Machine builders need an M12 female sensor connector cable: a 2 m, four-wire cord from a sensor to the terminals of its controller. Where cords stand off the machine, passing parts catch them. This one must run off along the machine's face, on the side 135 degrees round from the plug's key.

A fitter screws it on by hand, wires the loose end, and leaves it for years among vibration and coolant splashes. It arrives coiled and must open without a knife.

It mates with male plugs to IEC 61076-2-101, coding A: M12 x 1 thread, a cup of 8.2 mm bore and over 8 mm deep, and four 1 mm pins on a 5 mm circle, at 45 degrees to the key. The key needs a keyway 1.55 mm wide and 1.1 mm deep in an 8 mm nose.

The maker's trade is small electrical connectors. It has no sliding-head lathes, and four bench workers for this line.

| Target | Limit |
|---|---|
| Yearly volume | 200,000 |
| Factory cost | 2.50 euros at most |
| Depth behind the plug's rim, locked | 27 mm at most |
| Stiff length from the plug's axis, along the cable | 33 mm at most |
| Width of the head | 16 mm at most |
| Mass with cable | 100 g at most |
| Rating of each wire | 250 V, 4 A |
| Voltage lost out and back, 4 A, 20 °C | 1.1 V at most |
| Sealing when mated | IP67 |
| Temperature | -25 to +80 °C |
| Pull on the cable | 50 N |
| Tightening torque | 0.4 N m |

The designer's answer:

## What 27 mm and 50 N ask for

The standard fixes the front of the head. The open questions are how to turn the cable within 27 mm, how to keep coolant out at both ends, and how to keep the pull off the joints.

Three load cases follow:

- **Tightening.** 0.4 N m on an M12 thread gives about 0.4 / (0.2 x 0.012) = 167 N along the axis. I design for that.
- **Pull.** 50 N along the cable acts sideways on the socket, so it also bends the head.
- **Current.** 4 A in each wire, with 250 V between neighbours.

Four people at about 1,650 hours a year have two minutes for each cord. That rules out fiddly assembly.

## Choices weighed

| Question | Chosen | Rejected, and why |
|---|---|---|
| Turning the cable | Right-angle head, cores bent inside | Straight head: 16.4 mm from rim to lug ends, plus a cable bend of five diameters (24 mm), is already over 27 mm |
| Closing the head | Moulded round the soldered cable | Screwed shells: more joints to seal, and more bench time |
| Moulding | Two shots | One shot: thick and thin sections together, and full pressure on loose cores |
| Front seal | Ring squeezed along the axis by the plug's rim | Ring round the nose: the keyway would cut its seat |
| Contacts | Stamped | Turned: 800,000 a year without sliding-head lathes would miss the cost aim |
| Nut | Turned brass | Moulded nylon would relax at 80 °C and lose the preload between thread and stop; cast zinc would still need its thread relief turned |
| Cores | 0.34 mm² | 0.25 mm² loses about 1.24 V; 0.75 mm² adds 29 g of copper and takes the cord over 100 g |

The cost aim also settles the jacket: PVC, not polyurethane. Oily coolant hardens common PVC, so years of splashes aren't yet answered: an oil-resistant grade must be named, or the jacket changed.

## Four sockets in an 8 mm nose

The nose tapers from 8.07 mm at the ring seat to 7.94 mm at the face, so it clears the 8.2 mm cup with moulding draft. It enters 7.8 mm and, if the rim meets the nut's stop, stays off the floor of any cup over 8 mm deep.

Each contact is a channel with two leaves, pushed in from behind until the channel meets a step. The leaves stand 0.62 mm apart and open to 1 mm on the pin. I expect about 1 N from each, to be tested. They touch the pin 1.7 mm under the face, so pin length hardly matters. Behind the channel, a 45 degree ramp fills the chamber and keeps solder and melt out of the socket.

Between two mated pins, the creepage path over the face is 2.54 mm, no longer than the clearance. Dirt is taken to bridge any gap narrower than a third of that, so neither the 0.6 mm cross groove nor the 0.45 mm between each pin and its countersink's rim adds to it. Behind the seal, 250 V needs 1.8 mm on a nylon with a tracking index of 400 or more; the grade must still be checked for that. At the back, the lugs stand 3.1 mm apart with a 1 mm high barrier between them.

## One nut that pulls, stops and pushes off

The nut's 1.2 mm flange bears on the back of the 10.8 mm collar. With a flange bore of 9.75 mm, the bearing area is 17 mm². If a plug's rim misses the stop in the nut, the collar takes all 167 N, at 9.8 MPa.

A shoulder in the nut stops the plug's rim 1.2 mm from the collar. The 1.5 mm ring is then squeezed by 20%. On unscrewing, the nut moves back 0.8 mm, meets the elbow and pushes the plug off.

## Taking the pull past the solder

The elbow bonds to 14.5 mm of jacket: 50 N / (π x 4.8 x 14.5) = 0.23 MPa. The premould holds another 8 mm. The solder joints lie inside it, out of the main path.

The elbow fills a groove round the carrier's neck, and four pockets in that groove resist twist. The neck is 10.5 mm long, and the elbow overlaps 8.5 mm of it. The pull acts 12.25 mm from the middle of that overlap, so the edge pressure is about 50 / (9.5 x 8.5) + 6 x 613 / (9.5 x 8.5²) = 6 MPa. With a neck 3 mm shorter it would be 50 / (9.5 x 5.5) + 6 x 540 / (9.5 x 5.5²) = 12 MPa. The soft moulding would give there and the head would lean. The longer neck uses up depth and makes the contacts 3 mm longer too.

If the nose alone resists the bending, the carrier is weakest at the ring seat. 50 N x 20.9 mm on a section modulus of about 27 mm³ gives 39 MPa, which is under half the moist strength of glass-filled nylon at room temperature. Heat to 80 °C and the notch at the seat's root aren't in that sum. They must be worked in before release; the root may need a larger radius.

## Pieces and how they are made

| Piece | Material | Process | What it asks of the shape |
|---|---|---|---|
| Contact carrier | PA6-GF30 V0 | Injection moulding, two side slides | Draft on nose and chambers; grooves open sideways |
| Socket contact, 4 | Phosphor bronze, gold over nickel | Progressive stamping, plating | 0.25 mm strip, bends of 0.5 mm inner radius |
| Coupling nut | Brass C360, nickel plated | Turning from bar | Thread relief before the shoulder |
| Premould | TPU | Low-pressure insert moulding | Cover over every core |
| Elbow | TPU | Insert moulding | Split in the elbow's plane, drafted flats, skin of 0.9 to 3 mm |

Bought parts are the 4.8 mm cable with four 0.34 mm² cores, a 7.5 x 1.5 mm fluoroelastomer O-ring and two twist ties of 1 mm coated wire. The ring material is chosen for coolant and for years at 80 °C. The ties open by hand.

## Order at the bench

1. Press four contacts into the carrier from behind.
2. Stretch the ring over the nose into its seat.
3. Slide the nut on from behind. Its thread, 10.9 mm across the crests, just passes the 10.8 mm collar. It can't go on once the head is moulded.
4. Strip the cable and solder the cores to the open lugs, feeding solder through the eyes.
5. Set the head on a keyed mandrel, bend the cores and shoot the premould.
6. Shoot the elbow and see that the nut spins.
7. Tin the free ends, then test continuity, pin order and insulation.
8. Coil and tie.

## Check against the brief

| Target | Verdict |
|---|---|
| Plug interface | Sizes met: M12 x 1 thread 5.5 mm long, sockets on 5 mm, keyway 1.55 mm at its narrowest; fit on chamfered rims still open |
| Cable 135 degrees from the key, 2 m long | Met |
| Opens without a knife | Met: twist ties |
| 200,000 a year with four people | To be tested: two minutes a cord |
| Cost of 2.50 euros | Not costed, to be summed before release; served by stamped contacts, PVC jacket and small cores |
| Depth of 27 mm | Met: 26.6 mm |
| Stiff length of 33 mm | Met: 29.5 mm |
| Width of 16 mm | Met: 14.5 mm, at the nut |
| Mass of 100 g | About 85 g estimated; to be weighed |
| 250 V, 4 A | To be tested: the nylon's tracking index, insulation and temperature rise |
| Loss of 1.1 V | Cable 2 x 2 m x 0.057 ohm/m x 4 A = 0.91 V; this leaves 0.19 V for the contacts, to be tested |
| IP67 | To be tested |
| -25 to +80 °C | To be tested: the ring stiffens near -25 °C, and 4 A heats the cores past 80 °C, so the PVC needs a rating above that |
| Pull of 50 N | To be tested, for the lean at the neck and the bond of TPU to PVC; the ring seat's sum is open |
| Torque of 0.4 N m | Met: 9.8 MPa under the flange, against some 50 MPa for moist glass-filled nylon at 80 °C |

These weak spots remain:

- The seam of the carrier's slides crosses the seal face, so flash there would leak.
- A plug with a chamfered or narrow rim passes the nut's shoulder and squeezes the ring harder. After 0.2 mm the nose can meet an 8 mm cup's floor, so shoulder and nose must be set to the standard's smallest rim.
- TPU grips the nylon neck mainly by shape, so that joint needs its own leak test.
- The nut has no ratchet. Thread friction and the squeezed ring must hold it against vibration. If a vibration test turns it back, it needs one.
- Only the O-ring can be renewed.

Open point:

- The cord can't be released until the head has stood the 50 N pull.

design.py (build123d, millimetres) builds the pieces and their assembly, and ends with product, the parts list, where each made piece names the folder of its shop programs. Its other words: bodies: what moves as one, the first standing still; joins: how the copies of a body hold; joints: a tree, each at 0 in the pose drawn; after: joints that move first; stops: copies that meet at the end of a range; cables: drawn only; order: each copy with the way it comes from, and how far; show: about six seconds of the product at work; stands: false if it is held, hung or bolted down; mounted: what a wall, door or bench holds; in_place: wound, tied or threaded where it sits; yearly: how many are made in a year; spec: the ratings, loads, sizes and flows of such a product; harnesses: wires and cables with their ends, holds and runs, cut to length.

FILE: design.py
from math import cos, radians, sin, tan

from build123d import *


# The head's own frame: z along the socket's axis; the cable leaves along -x at z = 0.
# Mating face: M12 female, coding A, IEC 61076-2-101
THREAD_D, PITCH, LOCK_STROKE = 12, 1, 6
NOSE_D, NOSE_CHAMFER = 8, 0.25
NOSE_L = 9  # 7.8 of it enters the plug's cup, and stays off its floor
PIN_D, PIN_CIRCLE = 1, 5
KEY_ANGLE, KEY_W, KEY_DEPTH = 45, 1.55, 1.1  # the keyway at its root; it widens toward the face
KEY_END = 0.9  # the keyway ends above the collar, within the O-ring's seat
CONTACT_ANGLES = [KEY_ANGLE + 45 - 90 * i for i in range(4)]  # contacts 1 to 4, clockwise

# Contact carrier
CARRIER_Z = 8  # rear face
NECK_D, NECK_L = 9.5, 10.5  # the elbow overlaps 8.5 of it, to bear a pull on the cable
RIB_W, GROOVE_W, GROOVE_D, GROOVE_R = 1.2, 3, 8.5, 0.25  # anchor for the elbow
SPOKE_W = 3.8  # the groove's floor is a cross, which keys the elbow against turning
COLLAR_D, COLLAR_T = 10.8, 1.2
RING_SEAT_D, RING_SEAT_W = 7.6, 1.6  # the groove that keeps the O-ring
WALL_T, BARRIER_L, BARRIER_H = 0.8, 7.6, 1  # the chambers' walls rise from the rear face, for 4 of creepage
CHAMBER_W = 2.3  # at the leaves' root
MOUTH_D, MOUTH_L, LEAD_IN_D = 1.15, 0.9, 1.9
CROSS_L, CROSS_W = 5, 0.6
CROSS_DEPTH, DRAFT = 0.8, 0.5
SLOPE = tan(radians(DRAFT))
COLLAR_Z = CARRIER_Z + NECK_L
SEAL_Z = COLLAR_Z + COLLAR_T
FACE_Z = SEAL_Z + NOSE_L

# Socket contact, stamped: solder lug, barbed land, ramp, channel and two leaves.
# z = 0 is the carrier's rear face, the pin comes in along the z axis, and x points away from the head's axis.
STRIP, BEND_R = 0.25, 0.5  # hard-rolled strip
MID_R = BEND_R + STRIP / 2
LUG_L, LUG_W, EYE_D, EYE_Z, JOINT_L = 3.5, 1.6, 0.8, -2.5, 2  # the core lies on the lug, clear of the carrier
LAND_Z, PRESS = 0.5, 0.06  # the tool pushes on the land's shoulders; land and ramp are this much over the chamber
BARB_Z, BARB_L, BARB_H = 1.2, 0.8, 0.1
RAMP_Z, RAMP_ANGLE, FOOT_W = 2.6, 45, 1.55  # the ramp crosses the whole chamber and shuts it against solder and melt
CHANNEL_Z, CHANNEL_L, CHANNEL_W, NOTCH_W = 5.6, 9.8, CHAMBER_W - 0.1, 0.5
BACK_X, RIM_X = -1.25, 0.65  # the channel's back and the rims of its walls
LEAF_BEND, LEAF_ANGLE, LEAF_TIP_W = 0.5, 10, 0.7
LEAF_GAP, FLARE_L, FLARE_ANGLE = PIN_D - 0.38, 0.55, 25  # drawn free; each crest presses the pin's flank with 1 N
LEAF_Z = CHANNEL_Z + CHANNEL_L
SPREAD = 2 * (LEAF_Z - RAMP_Z) * SLOPE  # what the chamber's draft adds at the ramp
LAND_W = CHAMBER_W + SPREAD + PRESS
LUG_END_Z = CARRIER_Z - LUG_L

# Coupling nut and seal
NUT_D, RIM_D, NUT_CHAMFER = 14.5, 13.8, 0.2
NUT_L, RIM_L = 10.6, 1.5
KNURL_TEETH, KNURL_DEPTH = 56, 0.25
FLANGE_T, FLANGE_BORE, END_FLOAT = 1.2, NECK_D + 0.25, 0.8
RING_BORE, RING_CORD = 7.5, 1.5
SEAL_GAP = 0.8 * RING_CORD  # a shoulder in the nut stops the plug this far from the collar; its bore backs the ring
RELIEF_D, RELIEF_W = 12.2, 1.5  # thread run-out
THREAD_L = NUT_L - FLANGE_T - COLLAR_T - SEAL_GAP - RELIEF_W
NUT_Z = COLLAR_Z - FLANGE_T

# Elbow and premould
BARREL_D, BARREL_BACK, BARREL_R = 13, 5.7, 1.5
SHOULDER_Z = NUT_Z - END_FLOAT
ARM_L, ARM_W, ARM_END_W, ARM_BEVEL = 14, 12.2, 10.4, 1.2
ARM_H, CROWN = 9.5, tan(radians(1.5))  # the flats fall away from the seam
TAIL_D, TAIL_NECK_D, TAIL_END_D, TAIL_END = 9.8, 8, 6.8, 29.5
BEAD_AT, BEAD_D, BEAD_W = 27, 9.4, 1.8
FLAT_L, SEAM_W, SEAM_H = 16, 0.3, 0.1
PRE_D, PRE_BACK, PRE_R = 9, 3.8, 1.5
PRE_L, PRE_W, PRE_H, PRE_ARM_R = 15, 7, 6.6, 2.2

# Cable, 4 x 0.34 mm2
CABLE_D, CORE_D, TIP_D, TIP_L = 4.8, 1.6, 0.75, 7
CORE_R, JACKET_END, CORE_EASE = 1.3, 7, 2
JOINT_R = 2.53  # from the head's axis to each bare core, along its lug
CORES = [("L+", "brown"), ("NC", "white"), ("L-", "blue"), ("NO", "black")]
AMPS = 4

# As packed: the head lies on a coil of ten clockwise turns, each (radius, height) at eight stations
HEAD = Location((32, -11.5, 24), (31.5, -11.5, 16.5))
STATIONS = range(225, -135, -45)
COIL = [
    [(20, 7.5), (27, 3.5), (30.5, 2.5), (28.5, 3.5), (24, 5.5), (21.5, 7.5), (20.5, 8.5), (21, 8.5)],
    [(25, 8.5), (32, 11), (36.5, 11), (33, 8.5), (27.5, 9), (27, 8), (26, 7.5), (26, 8.5)],
    [(30, 8.5), (36.5, 8), (40, 7), (37.5, 6.5), (32.5, 8), (32, 7), (31, 7.5), (30.5, 11.5)],
    [(28.5, 14.5), (30.5, 17), (29, 16.5), (24, 13.5), (25.5, 14.5), (31, 12), (30.5, 14.5), (24.5, 18.5)],
    [(21, 17.5), (21, 18), (22, 18.5), (24, 18.5), (29.5, 18), (35.5, 14), (35.5, 16), (31, 20.5)],
    [(25.5, 20), (24.5, 21.5), (24.5, 23), (28.5, 20.5), (34, 14.5), (36.5, 9), (34.5, 11), (34.5, 15)],
    [(33, 18.5), (32, 22.5), (29.5, 21.5), (31.5, 16.5), (37, 10.5), (38, 4), (31, 2.5), (31, 5.5)],
    [(34, 13.5), (36.5, 17.5), (34.5, 15.5), (25.5, 8.5), (22.5, 10.5), (24, 12.5), (24, 12), (23, 13)],
    [(23, 13), (26.5, 11.5), (34, 6.5), (34.5, 2.5), (29.5, 3.5), (23.5, 3), (18.5, 3.5), (19, 3.5)],
    [(26, 3.5), (36, 3), (42, 2.5), (41, 3), (35.5, 3.5), (28.5, 2.5), (24, 3), (24, 4)],
]
FREE_END, FREE_ANGLE = [(-24, -24.5, 3), (-44, -22.5, 2.5), (-57.5, -19.5, 3)], 165
LEADS = [  # each lead's way from the jacket, and the heading of its tinned tip; the tips lie flat and don't cross
    ([(-62, -17.5, 3.5), (-67, -14, 4), (-74, -3, 3), (-80.5, 5, 1)], 130),
    ([(-62, -18, 2.5), (-68.5, -13.5, 1.5), (-74.5, -5, 1), (-83, 3, 1)], 132),
    ([(-62, -18.5, 3.5), (-70.5, -15, 3.5), (-80.5, -6.5, 2.5), (-86.5, 1.5, 1)], 125),
    ([(-62, -19, 2.5), (-73, -16, 1.5), (-84, -7.5, 1), (-89, 0.5, 1)], 122),
]

# Twist ties: place on the coil, the twist in quarter turns, one wrap as (radius, height), and the two tails
TIE_D, TIE_PITCH, TWIST_R, TIE_SPANS = 1, 1.1, 0.6, 24
FRONT_TIE = dict(
    angle=247, lean=12, phase=-45, quarters=6, twist=[(-14.5, -31.5, 6), (-10.5, -31.5, 1)],
    wrap=[(32, 6), (31, 3), (22.5, 0.5), (17.5, 1.5), (16, 5.5), (15, 10.5), (18, 19.5), (25.5, 24), (30, 23), (35, 20.5), (36.5, 13), (35.5, 8.5)],
    tails=[[(-7, -32, 2.5), (-3, -32.5, 3)], [(-7, -34, 3.5), (-1.5, -35, 4), (4.5, -35, 2.5)]])
REAR_TIE = dict(
    angle=38, lean=2, phase=240, quarters=4, twist=[(29.5, 21.5, 17.5), (33, 23.5, 17)],
    wrap=[(39, 12.5), (40.5, 10), (38, 3.5), (36.5, 1), (33.5, 0.5), (26, 1), (22, 3), (20, 12.5), (24, 16.5), (27.5, 19), (31, 20.5), (33.5, 19)],
    tails=[[(35, 22, 15.5), (35, 22.5, 11), (33.5, 23, 7)],
           [(34.5, 27, 14.5), (32.5, 29, 14), (30, 27.5, 14), (31, 25, 13.5), (36, 23.5, 10), (38.5, 20.5, 9.5), (41, 16.5, 10)]])

UP = (Align.CENTER, Align.CENTER, Align.MIN)


def polar(r, angle, z=0):
    return Vector(r * cos(radians(angle)), r * sin(radians(angle)), z)


def on_head(*point):
    return (HEAD * Pos(*point)).position


MOUTHS = [polar(PIN_CIRCLE / 2, angle, FACE_Z) for angle in CONTACT_ANGLES]
SOCKETS = [Rot(Z=angle) * Pos(PIN_CIRCLE / 2, 0, CARRIER_Z + LEAF_Z) * Rot(Y=DRAFT) * Pos(Z=-LEAF_Z)
           for angle in CONTACT_ANGLES]  # each contact lies on its chamber's inner wall
AXIS, CABLE_OUT = Plane(HEAD).z_dir, -Plane(HEAD).x_dir


def cross(length, width):
    """Two bars that part the four contacts."""
    with BuildSketch() as bars:
        for turn in (0, 90):
            Rectangle(length, width, rotation=KEY_ANGLE + turn)
    return bars.sketch


def carrier_body():
    """The carrier without its contact chambers."""
    with BuildPart() as body:
        with BuildSketch(Plane.XY.offset(SEAL_Z + KEY_END)):
            Circle(NOSE_D / 2 + NOSE_L / 2 * SLOPE)
            with Locations(polar(NOSE_D / 2 + KEY_DEPTH, KEY_ANGLE)):
                SlotOverall(4 * KEY_DEPTH, KEY_W, rotation=KEY_ANGLE, mode=Mode.SUBTRACT)
        extrude(amount=NOSE_L - KEY_END, taper=DRAFT)
        chamfer(body.faces().sort_by(Axis.Z)[-1].edges().sort_by(SortBy.LENGTH)[-1], NOSE_CHAMFER)
        with Locations((0, 0, SEAL_Z)):
            Cylinder(NOSE_D / 2, KEY_END, align=UP)
        with BuildSketch(Plane.XY.offset(SEAL_Z)):  # O-ring groove
            Circle(NOSE_D)
            Circle(RING_SEAT_D / 2, mode=Mode.SUBTRACT)
        extrude(amount=RING_SEAT_W, mode=Mode.SUBTRACT)
        with Locations((0, 0, COLLAR_Z)):
            Cylinder(COLLAR_D / 2, COLLAR_T, align=UP)
        fillet(body.edges().filter_by_position(Axis.Z, SEAL_Z - GROOVE_R, SEAL_Z + GROOVE_R).sort_by(SortBy.RADIUS)[0], GROOVE_R)
        with Locations((0, 0, CARRIER_Z)):
            Cylinder(NECK_D / 2, NECK_L, align=UP)
        with BuildSketch(Plane.XY.offset(CARRIER_Z + RIB_W)):
            Circle(NECK_D)
            Circle(GROOVE_D / 2, mode=Mode.SUBTRACT)
        extrude(amount=GROOVE_W, mode=Mode.SUBTRACT)
        fillet(body.edges(Select.LAST).filter_by(GeomType.CIRCLE).group_by(SortBy.RADIUS)[0], GROOVE_R)
        with BuildSketch(Plane.XY.offset(CARRIER_Z + RIB_W)):  # key pockets between the contacts
            with GridLocations(NECK_D + SPOKE_W, NECK_D + SPOKE_W, 2, 2):
                RectangleRounded(NECK_D, NECK_D, 2 * GROOVE_R)
        extrude(amount=GROOVE_W, mode=Mode.SUBTRACT)
        extrude(Plane.XY.offset(CARRIER_Z) * cross(BARRIER_L, WALL_T), -BARRIER_H)  # creepage barrier
        extrude(Plane.XY.offset(FACE_Z) * cross(CROSS_L, CROSS_W), -CROSS_DEPTH, taper=2 * DRAFT, mode=Mode.SUBTRACT)  # creepage grooves
    return body.part


def chambers(depth):
    """The contacts' seats, to a depth under the carrier's rear face."""
    with BuildPart() as seats:
        with BuildSketch(Plane.XY.offset(CARRIER_Z - BARRIER_H)):
            with PolarLocations((PIN_CIRCLE + BACK_X + RIM_X) / 2, len(SOCKETS)):
                Rectangle(RIM_X - BACK_X, CHAMBER_W)
            add(cross(BARRIER_L, WALL_T), mode=Mode.SUBTRACT)
            offset(amount=(BARRIER_H + LEAF_Z) * SLOPE, kind=Kind.INTERSECTION)
        extrude(amount=BARRIER_H + depth, taper=DRAFT)
    return seats.part


def make_contact_carrier():
    with BuildPart() as carrier:
        add(carrier_body())
        add(chambers(LEAF_Z), mode=Mode.SUBTRACT)
        with BuildSketch(Plane.XY.offset(CARRIER_Z + LEAF_Z)):  # room for the leaves; the step behind it stops the channel
            with PolarLocations(PIN_CIRCLE / 2, len(SOCKETS)):
                Rectangle(2 * RIM_X, CHAMBER_W)
        extrude(amount=FACE_Z - MOUTH_L - CARRIER_Z - LEAF_Z, taper=DRAFT, mode=Mode.SUBTRACT)
        with Locations(*MOUTHS):
            CounterSinkHole(MOUTH_D / 2, LEAD_IN_D / 2, 2 * MOUTH_L, 90)
    return carrier.part


# The contact's middle lines, as (x, z) from lug to channel and as (y, z) along a leaf, and its tail's edge as (y, z)
LUG_X, FLOOR_X = RIM_X + SPREAD + (PRESS - STRIP) / 2, BACK_X + STRIP / 2
WALL_Y, FLOOR_Y = (CHANNEL_W - STRIP) / 2, CHANNEL_W / 2 - STRIP - BEND_R
FOOT_Z = RAMP_Z + (LUG_X - FLOOR_X) / tan(radians(RAMP_ANGLE))
CREST_Y = (LEAF_GAP + STRIP) / 2 + MID_R * (1 - cos(radians(FLARE_ANGLE - LEAF_ANGLE) / 2) / cos(radians(FLARE_ANGLE + LEAF_ANGLE) / 2))
CREST = Vector(CREST_Y, LEAF_Z + LEAF_BEND + (WALL_Y - CREST_Y) / tan(radians(LEAF_ANGLE)))
TAIL_LINE = [(LUG_X, -LUG_L), (LUG_X, RAMP_Z), (FLOOR_X, FOOT_Z), (FLOOR_X, CHANNEL_Z)]
LEAF_LINE = [(WALL_Y, LEAF_Z), (WALL_Y, LEAF_Z + LEAF_BEND), CREST, CREST + polar(FLARE_L, 90 - FLARE_ANGLE)]
TAIL_EDGE = [(LUG_W / 2, -LUG_L), (LUG_W / 2, LAND_Z), (LAND_W / 2, LAND_Z), (LAND_W / 2, BARB_Z), (LAND_W / 2 + BARB_H, BARB_Z),
             (LAND_W / 2, BARB_Z + BARB_L), (LAND_W / 2, FOOT_Z - (LAND_W - FOOT_W) / 2), (FOOT_W / 2, FOOT_Z),
             (FOOT_W / 2, CHANNEL_Z - NOTCH_W), (FLOOR_Y, CHANNEL_Z - NOTCH_W), (FLOOR_Y, CHANNEL_Z)]


def bent_strip(*points):
    """The strip seen on edge, bent along a middle line."""
    with BuildSketch() as strip:
        with BuildLine():
            FilletPolyline(*points, radius=MID_R)
        trace(line_width=STRIP)
    return strip.sketch


def make_socket_contact():
    with BuildPart() as leaf:
        extrude(Plane.YZ * bent_strip(*LEAF_LINE), RIM_X, both=True)
        with BuildSketch(Plane.XZ):
            Polygon((BACK_X + STRIP + BEND_R, LEAF_Z), (RIM_X, LEAF_Z),
                    (LEAF_TIP_W / 2, CREST.Y + 2 * FLARE_L), (-LEAF_TIP_W / 2, CREST.Y + 2 * FLARE_L), align=None)
        extrude(amount=-CHANNEL_W, mode=Mode.INTERSECT)
    with BuildPart() as contact:
        extrude(Plane.XZ * bent_strip(*TAIL_LINE), LAND_W, both=True)
        with BuildSketch(Plane.YZ):
            Polygon((0, -LUG_L), *TAIL_EDGE, (0, CHANNEL_Z), align=None)
        extrude(amount=LAND_W, both=True, mode=Mode.INTERSECT)
        extrude(Pos(Z=CHANNEL_Z) * bent_strip((FLOOR_X, 0), (FLOOR_X, WALL_Y), (RIM_X, WALL_Y)), CHANNEL_L, dir=(0, 0, 1))
        add(leaf.part)
        mirror(about=Plane.XZ)
        with Locations(Pos(RIM_X, 0, EYE_Z) * Rot(Y=90)):  # the solder is fed and seen through the eye
            Hole(EYE_D / 2)
    return contact.part


def make_coupling_nut():
    step = (NUT_D - RIM_D) / 2
    with BuildPart() as nut:
        with BuildSketch(Plane.XZ):
            Polygon((0, 0), (RIM_D / 2, 0), (RIM_D / 2, RIM_L), (NUT_D / 2, RIM_L + step), (NUT_D / 2, NUT_L - RIM_L - step),
                    (RIM_D / 2, NUT_L - RIM_L), (RIM_D / 2, NUT_L), (0, NUT_L), align=None)
        revolve(axis=Axis.Z)
        chamfer(nut.faces().filter_by(Axis.Z).edges(), NUT_CHAMFER)
        with BuildSketch():  # straight knurl
            with PolarLocations(NUT_D / 2 + KNURL_DEPTH, KNURL_TEETH):
                RegularPolygon(2 * KNURL_DEPTH, 4)
        extrude(amount=NUT_L, mode=Mode.SUBTRACT)
        with Locations((0, 0, NUT_L)):
            CounterBoreHole(FLANGE_BORE / 2, (THREAD_D - PITCH) / 2, NUT_L - FLANGE_T)
            CounterSinkHole(THREAD_D / 2, RELIEF_D / 2, THREAD_L, 90)
        with Locations((0, 0, NUT_L - THREAD_L - RELIEF_W)):
            Cylinder(RELIEF_D / 2, RELIEF_W, align=UP, mode=Mode.SUBTRACT)
    return nut.part


def make_o_ring():
    with BuildPart() as ring:
        Torus((RING_BORE + RING_CORD) / 2, RING_CORD / 2)
    return ring.part


def core_path(angle):
    """A core's way from the jacket's end to its solder lug."""
    start = Vector(-JACKET_END, CORE_R * sin(radians(angle)), -CORE_R * cos(radians(angle)))
    lug = polar(JOINT_R, angle, LUG_END_Z)
    return Bezier(start, (lug.X - CORE_EASE, start.Y, start.Z), (lug.X, lug.Y, start.Z + CORE_EASE / 2), lug)


CORE_PATHS = [core_path(angle) for angle in CONTACT_ANGLES]


def cable_end(length):
    """The stripped cable as it lies in the moulds."""
    with BuildPart() as cable:
        with BuildSketch(Plane.YZ.offset(-JACKET_END)):
            Circle(CABLE_D / 2)
        extrude(amount=-length)
        for path in CORE_PATHS:
            with BuildSketch(Plane(path @ 0, z_dir=path % 0)):
                Circle(CORE_D / 2)
            sweep(path=path)
    return cable.part


def premould_body():
    with BuildPart() as body:
        with Locations((0, 0, -PRE_BACK)):
            Cylinder(PRE_D / 2, PRE_BACK + CARRIER_Z, align=UP)
        fillet(body.edges().sort_by(Axis.Z)[0], PRE_R)
        with BuildSketch(Plane.YZ):
            RectangleRounded(PRE_W, PRE_H, PRE_ARM_R)
        extrude(amount=-PRE_L)
    return body.part


def make_premould():
    """It pots the joints and the barrier, and plugs each chamber up to the contact's ramp."""
    contact = make_socket_contact()
    with BuildPart() as premould:
        add([premould_body(), chambers(FOOT_Z)])
        add([make_contact_carrier(), cable_end(PRE_L), *[spot * contact for spot in SOCKETS]], mode=Mode.SUBTRACT)
    return premould.solids().sort_by(SortBy.VOLUME)[-1]


def arm_section(width):
    y, z = width / 2, (ARM_H - width * CROWN) / 2
    with BuildSketch() as section:
        Polygon((0, -ARM_H / 2), (y, -z), (y, z), (0, ARM_H / 2), (-y, z), (-y, -z))
        chamfer([v for v in section.vertices() if abs(v.X) > ARM_BEVEL], ARM_BEVEL)
    return section.sketch


def elbow_body():
    with BuildPart() as body:
        with BuildSketch():  # strain relief with its bead
            with BuildLine():
                near, far = (BEAD_W / 2 - BEAD_AT, TAIL_NECK_D / 2), (-BEAD_W / 2 - BEAD_AT, TAIL_NECK_D / 2)
                Polyline(far, (-TAIL_END, TAIL_END_D / 2), (-TAIL_END, 0), (-ARM_L, 0), (-ARM_L, TAIL_D / 2), near)
                ThreePointArc(near, (-BEAD_AT, BEAD_D / 2), far)
            make_face()
        revolve(axis=Axis.X)
        extrude(Plane.YZ * arm_section(ARM_W), -TAIL_END, dir=(1, 0, 0), mode=Mode.INTERSECT)  # the flats run out on the cone
        loft([Plane.YZ * arm_section(ARM_W), Plane.YZ.offset(-ARM_L) * arm_section(ARM_END_W)])
        with BuildSketch(Plane.XZ) as barrel:
            r = BARREL_D / 2
            Polygon((0, -BARREL_BACK), (r, r * CROWN - BARREL_BACK), (r, SHOULDER_Z), (0, SHOULDER_Z), align=None)
            fillet(barrel.vertices().group_by(Axis.X)[-1].sort_by(Axis.Y)[0], BARREL_R)
        revolve(axis=Axis.Z)
        with BuildSketch(Plane.XZ):  # mould seam
            high, low = ARM_H / 2 + SEAM_H, TAIL_NECK_D / 2 + SEAM_H
            Polygon((0, high), (-FLAT_L, high), (-BEAD_AT, low), (-BEAD_AT, -low), (-FLAT_L, -high), (0, -high), align=None)
        extrude(amount=SEAM_W / 2, both=True)
    return body.part


def make_elbow():
    with BuildPart() as elbow:
        add(elbow_body())
        add([premould_body(), carrier_body()], mode=Mode.SUBTRACT)
        with BuildSketch(Plane.YZ):
            Circle(CABLE_D / 2)
        extrude(amount=-TAIL_END, mode=Mode.SUBTRACT)
    return elbow.part


def make_tinned_tip():
    with BuildPart() as tip:
        with BuildSketch(Plane.YZ):
            Circle(TIP_D / 2)
        extrude(amount=TIP_L)
    return tip.part


def make_twist_tie(angle, lean, phase, quarters, twist, wrap, tails):
    """Coated wire, wound twice round the coil, its ends twisted together."""
    ring = Plane(Rot(Z=angle) * Rot(X=90 + lean))
    turns = [ring.from_local_coords((r, z, TIE_PITCH * (i / len(wrap) - 1))) for i, (r, z) in enumerate(2 * wrap)]
    way = Vector(twist[1]) - Vector(twist[0])
    knot = Plane(twist[0], x_dir=way.cross(Vector(0, 0, 1)), z_dir=way)
    first, last = ([knot.from_local_coords(polar(TWIST_R, phase + side + 90 * i, way.length * i / quarters)) for i in range(quarters + 1)] + tail
                   for side, tail in zip((0, 180), tails))
    path = Spline(first[::-1] + turns + last)
    with BuildPart() as tie:
        with BuildSketch(Plane(path @ 0, z_dir=path % 0)):
            Circle(TIE_D / 2)
        sweep(path=Wire([path.trim(i / TIE_SPANS, (i + 1) / TIE_SPANS) for i in range(TIE_SPANS)]))
    return tie.part


def dressed(start, end, path, lead_in, lead_out, step):
    """A run laid by hand along a path; it leaves both its ends straight."""
    length = path.length
    span = length - lead_in - lead_out
    count = round(span / step)
    return {"via": [start, 0, *[path @ ((lead_in + span * i / count) / length) for i in range(count + 1)], end], "dressed": True}


if __name__ == "__main__":
    contact, tip = make_socket_contact(), make_tinned_tip()
    assembly = Compound(children=[
        HEAD * make_contact_carrier(),  # Contact carrier-1
        *[HEAD * spot * contact for spot in SOCKETS],  # Socket contact
        HEAD * Pos(Z=NUT_Z) * make_coupling_nut(),  # Coupling nut-1
        HEAD * Pos(Z=SEAL_Z + RING_CORD / 2) * make_o_ring(),  # O-ring-1
        HEAD * make_premould(),  # Premould-1
        HEAD * make_elbow(),  # Elbow-1
        *[Pos(way[-1]) * Rot(Z=heading) * tip for way, heading in LEADS],  # Tinned tip
        Location() * make_twist_tie(**FRONT_TIE),  # Front twist tie-1
        Location() * make_twist_tie(**REAR_TIE),  # Rear twist tie-1
    ])

# Wiring: the jacket is stripped at both ends; its cores go on to the solder lugs and to the tinned tips
turns = [polar(r, angle, z) for turn in COIL for angle, (r, z) in zip(STATIONS, turn)]
jacket = Wire([Line(on_head(-PRE_L, 0, 0), on_head(-TAIL_END, 0, 0)),
               Spline(on_head(-TAIL_END, 0, 0), *turns, *FREE_END, tangents=[CABLE_OUT, polar(1, FREE_ANGLE)], tangent_scalars=[1, 1])])
ends = {"head": {"by": "strip", "at": jacket @ 0, "along": CABLE_OUT},
        "free": {"by": "strip", "at": jacket @ 1, "along": jacket % 1}}
runs, wires = [dressed("head", "free", jacket, 5, 5, 3)], []  # the twist ties, not its own set, keep the coil in shape
for n, (core, (way, heading), (net, colour)) in enumerate(zip(CORE_PATHS, LEADS, CORES), 1):
    lead = Spline(FREE_END[-1], *way, tangents=[polar(1, FREE_ANGLE), polar(1, heading)])
    ends[f"lug{n}"] = {"on": f"Socket contact-{n}", "by": "solder", "at": on_head(core @ 1) + AXIS * JOINT_L, "out": -AXIS}
    ends[f"tip{n}"] = {"on": f"Tinned tip-{n}", "by": "lead", "at": way[-1], "out": polar(-1, heading)}  # one conductor, no joint
    runs += [dressed("head", f"lug{n}", HEAD * core, 0, 3, 2), dressed("free", f"tip{n}", lead, 5, 7, 2)]
    wires += [[net, f"lug{n}.1", f"head.{n}", f"0.34 mm2 {colour}", AMPS], [net, f"free.{n}", f"tip{n}.1", f"0.34 mm2 {colour}", AMPS]]
contacts, tips = ([f"{name}-{n}" for n in range(1, 5)] for name in ("Socket contact", "Tinned tip"))
twist_tie = {"bought": "twist tie, PVC-coated soft steel wire 1 mm", "material": "coated steel wire", "finish": "black plastic", "grams": 0.4}

product = {
    "name": "Right-angle M12 female sensor cordset, 4 cores, 2 m",
    "yearly": 200000,
    "pieces": {
        "Contact carrier": {"folder": "carrier", "material": "PA6-GF30 V0", "finish": "black plastic"},
        "Socket contact": {"folder": "contact", "material": "phosphor bronze", "finish": "gold"},
        "Coupling nut": {"folder": "nut", "material": "brass C360", "finish": "nickel",
                         "threads": [{"male": False, "d": THREAD_D, "pitch": PITCH, "from": [0, 0, NUT_L], "to": [0, 0, NUT_L - THREAD_L]}]},
        "O-ring": {"bought": f"ORING {RING_BORE}x{RING_CORD}", "material": "rubber FKM", "finish": "#55241c rubber"},
        "Premould": {"folder": "premould", "material": "TPU", "finish": "black plastic"},
        "Elbow": {"folder": "elbow", "material": "TPU", "finish": "black plastic"},
        # not bought by itself: it is the bare end of a core of the bought cable
        "Tinned tip": {"bought": "conductor of the 4x0.34 cable, stripped and tinned", "material": "copper", "finish": "tin"},
        "Front twist tie": twist_tie,
        "Rear twist tie": twist_tie,
    },
    "bodies": {"head": ["Contact carrier-1"], "nut": ["Coupling nut-1"]},
    "joins": [*[[name, "Contact carrier-1", "press"] for name in contacts],  # barbed, up to the step in the chamber
              ["O-ring-1", "Contact carrier-1", "press"],  # stretched over the nose into its groove
              # both mouldings also bond to the cable's jacket
              *[["Premould-1", name, "overmould"] for name in ("Contact carrier-1", *contacts)],
              *[["Elbow-1", name, "overmould"] for name in ("Contact carrier-1", "Premould-1")]],
    "joints": [{"name": "lock", "type": "turn-slide", "on": "head", "moves": "nut", "at": on_head(0, 0, COLLAR_Z), "axis": AXIS,
                "range": {"slide": [-END_FLOAT, 0]}}],
    "stops": [{"joint": "lock.slide", "at": 0, "between": ["Coupling nut-1", "Contact carrier-1"]},
              {"joint": "lock.slide", "at": -END_FLOAT, "between": ["Coupling nut-1", "Elbow-1"]}],
    "order": [{"put": ["Contact carrier-1"]},
              {"put": contacts, "from": -AXIS, "travel": 23},
              {"put": ["O-ring-1"], "from": AXIS, "travel": 15},
              {"put": ["Coupling nut-1"], "from": -AXIS, "travel": 25},
              {"put": ["Premould-1"], "from": -AXIS, "travel": 20},  # moulded in place
              {"put": ["Elbow-1"], "from": -AXIS, "travel": 25},  # moulded in place
              {"put": tips, "from": [0, 0, 1], "travel": 10},  # nothing is added: the leads are stripped and tinned
              {"put": ["Front twist tie-1", "Rear twist tie-1"], "in_place": "tied"}],  # round the cable, which takes no join
    "harnesses": [{"name": "Cordset", "after": "Coupling nut-1", "ends": ends, "runs": runs, "wires": wires,
                   # its four cores run on unbroken as the wires at both stripped ends
                   "cables": [{"kind": "4x0.34 black PVC sensor cable", "d": CABLE_D, "from": "head", "to": "free", "amps": AMPS}]}],
    "show": [{"move": {"lock.slide": -END_FLOAT}, "seconds": 0.6},  # the plug pushes the nut back
             {"move": {"lock.turn": 360 * END_FLOAT / PITCH, "lock.slide": 0}, "seconds": 1.2},  # it screws forward to the collar
             {"move": {"lock.turn": 360 * LOCK_STROKE / PITCH}, "seconds": 4.2, "steady": True}],  # and draws the plug home
    "stands": False,
    "mounted": ["Contact carrier-1"],
    "spec": {"mates": [["Coupling nut-1", "M12 female", on_head(0, 0, SEAL_Z + RING_CORD), AXIS]], "volts": 250, "ip": 67,
             "grams": 85,
             "loads": [{"on": "Elbow-1", "newtons": 50, "way": CABLE_OUT, "at": on_head(-BEAD_AT, 0, 0)},  # a pull on the jacket
                       {"on": "Coupling nut-1", "newtons": 167, "way": AXIS}]},  # the nut tightened to 0.4 N m
}
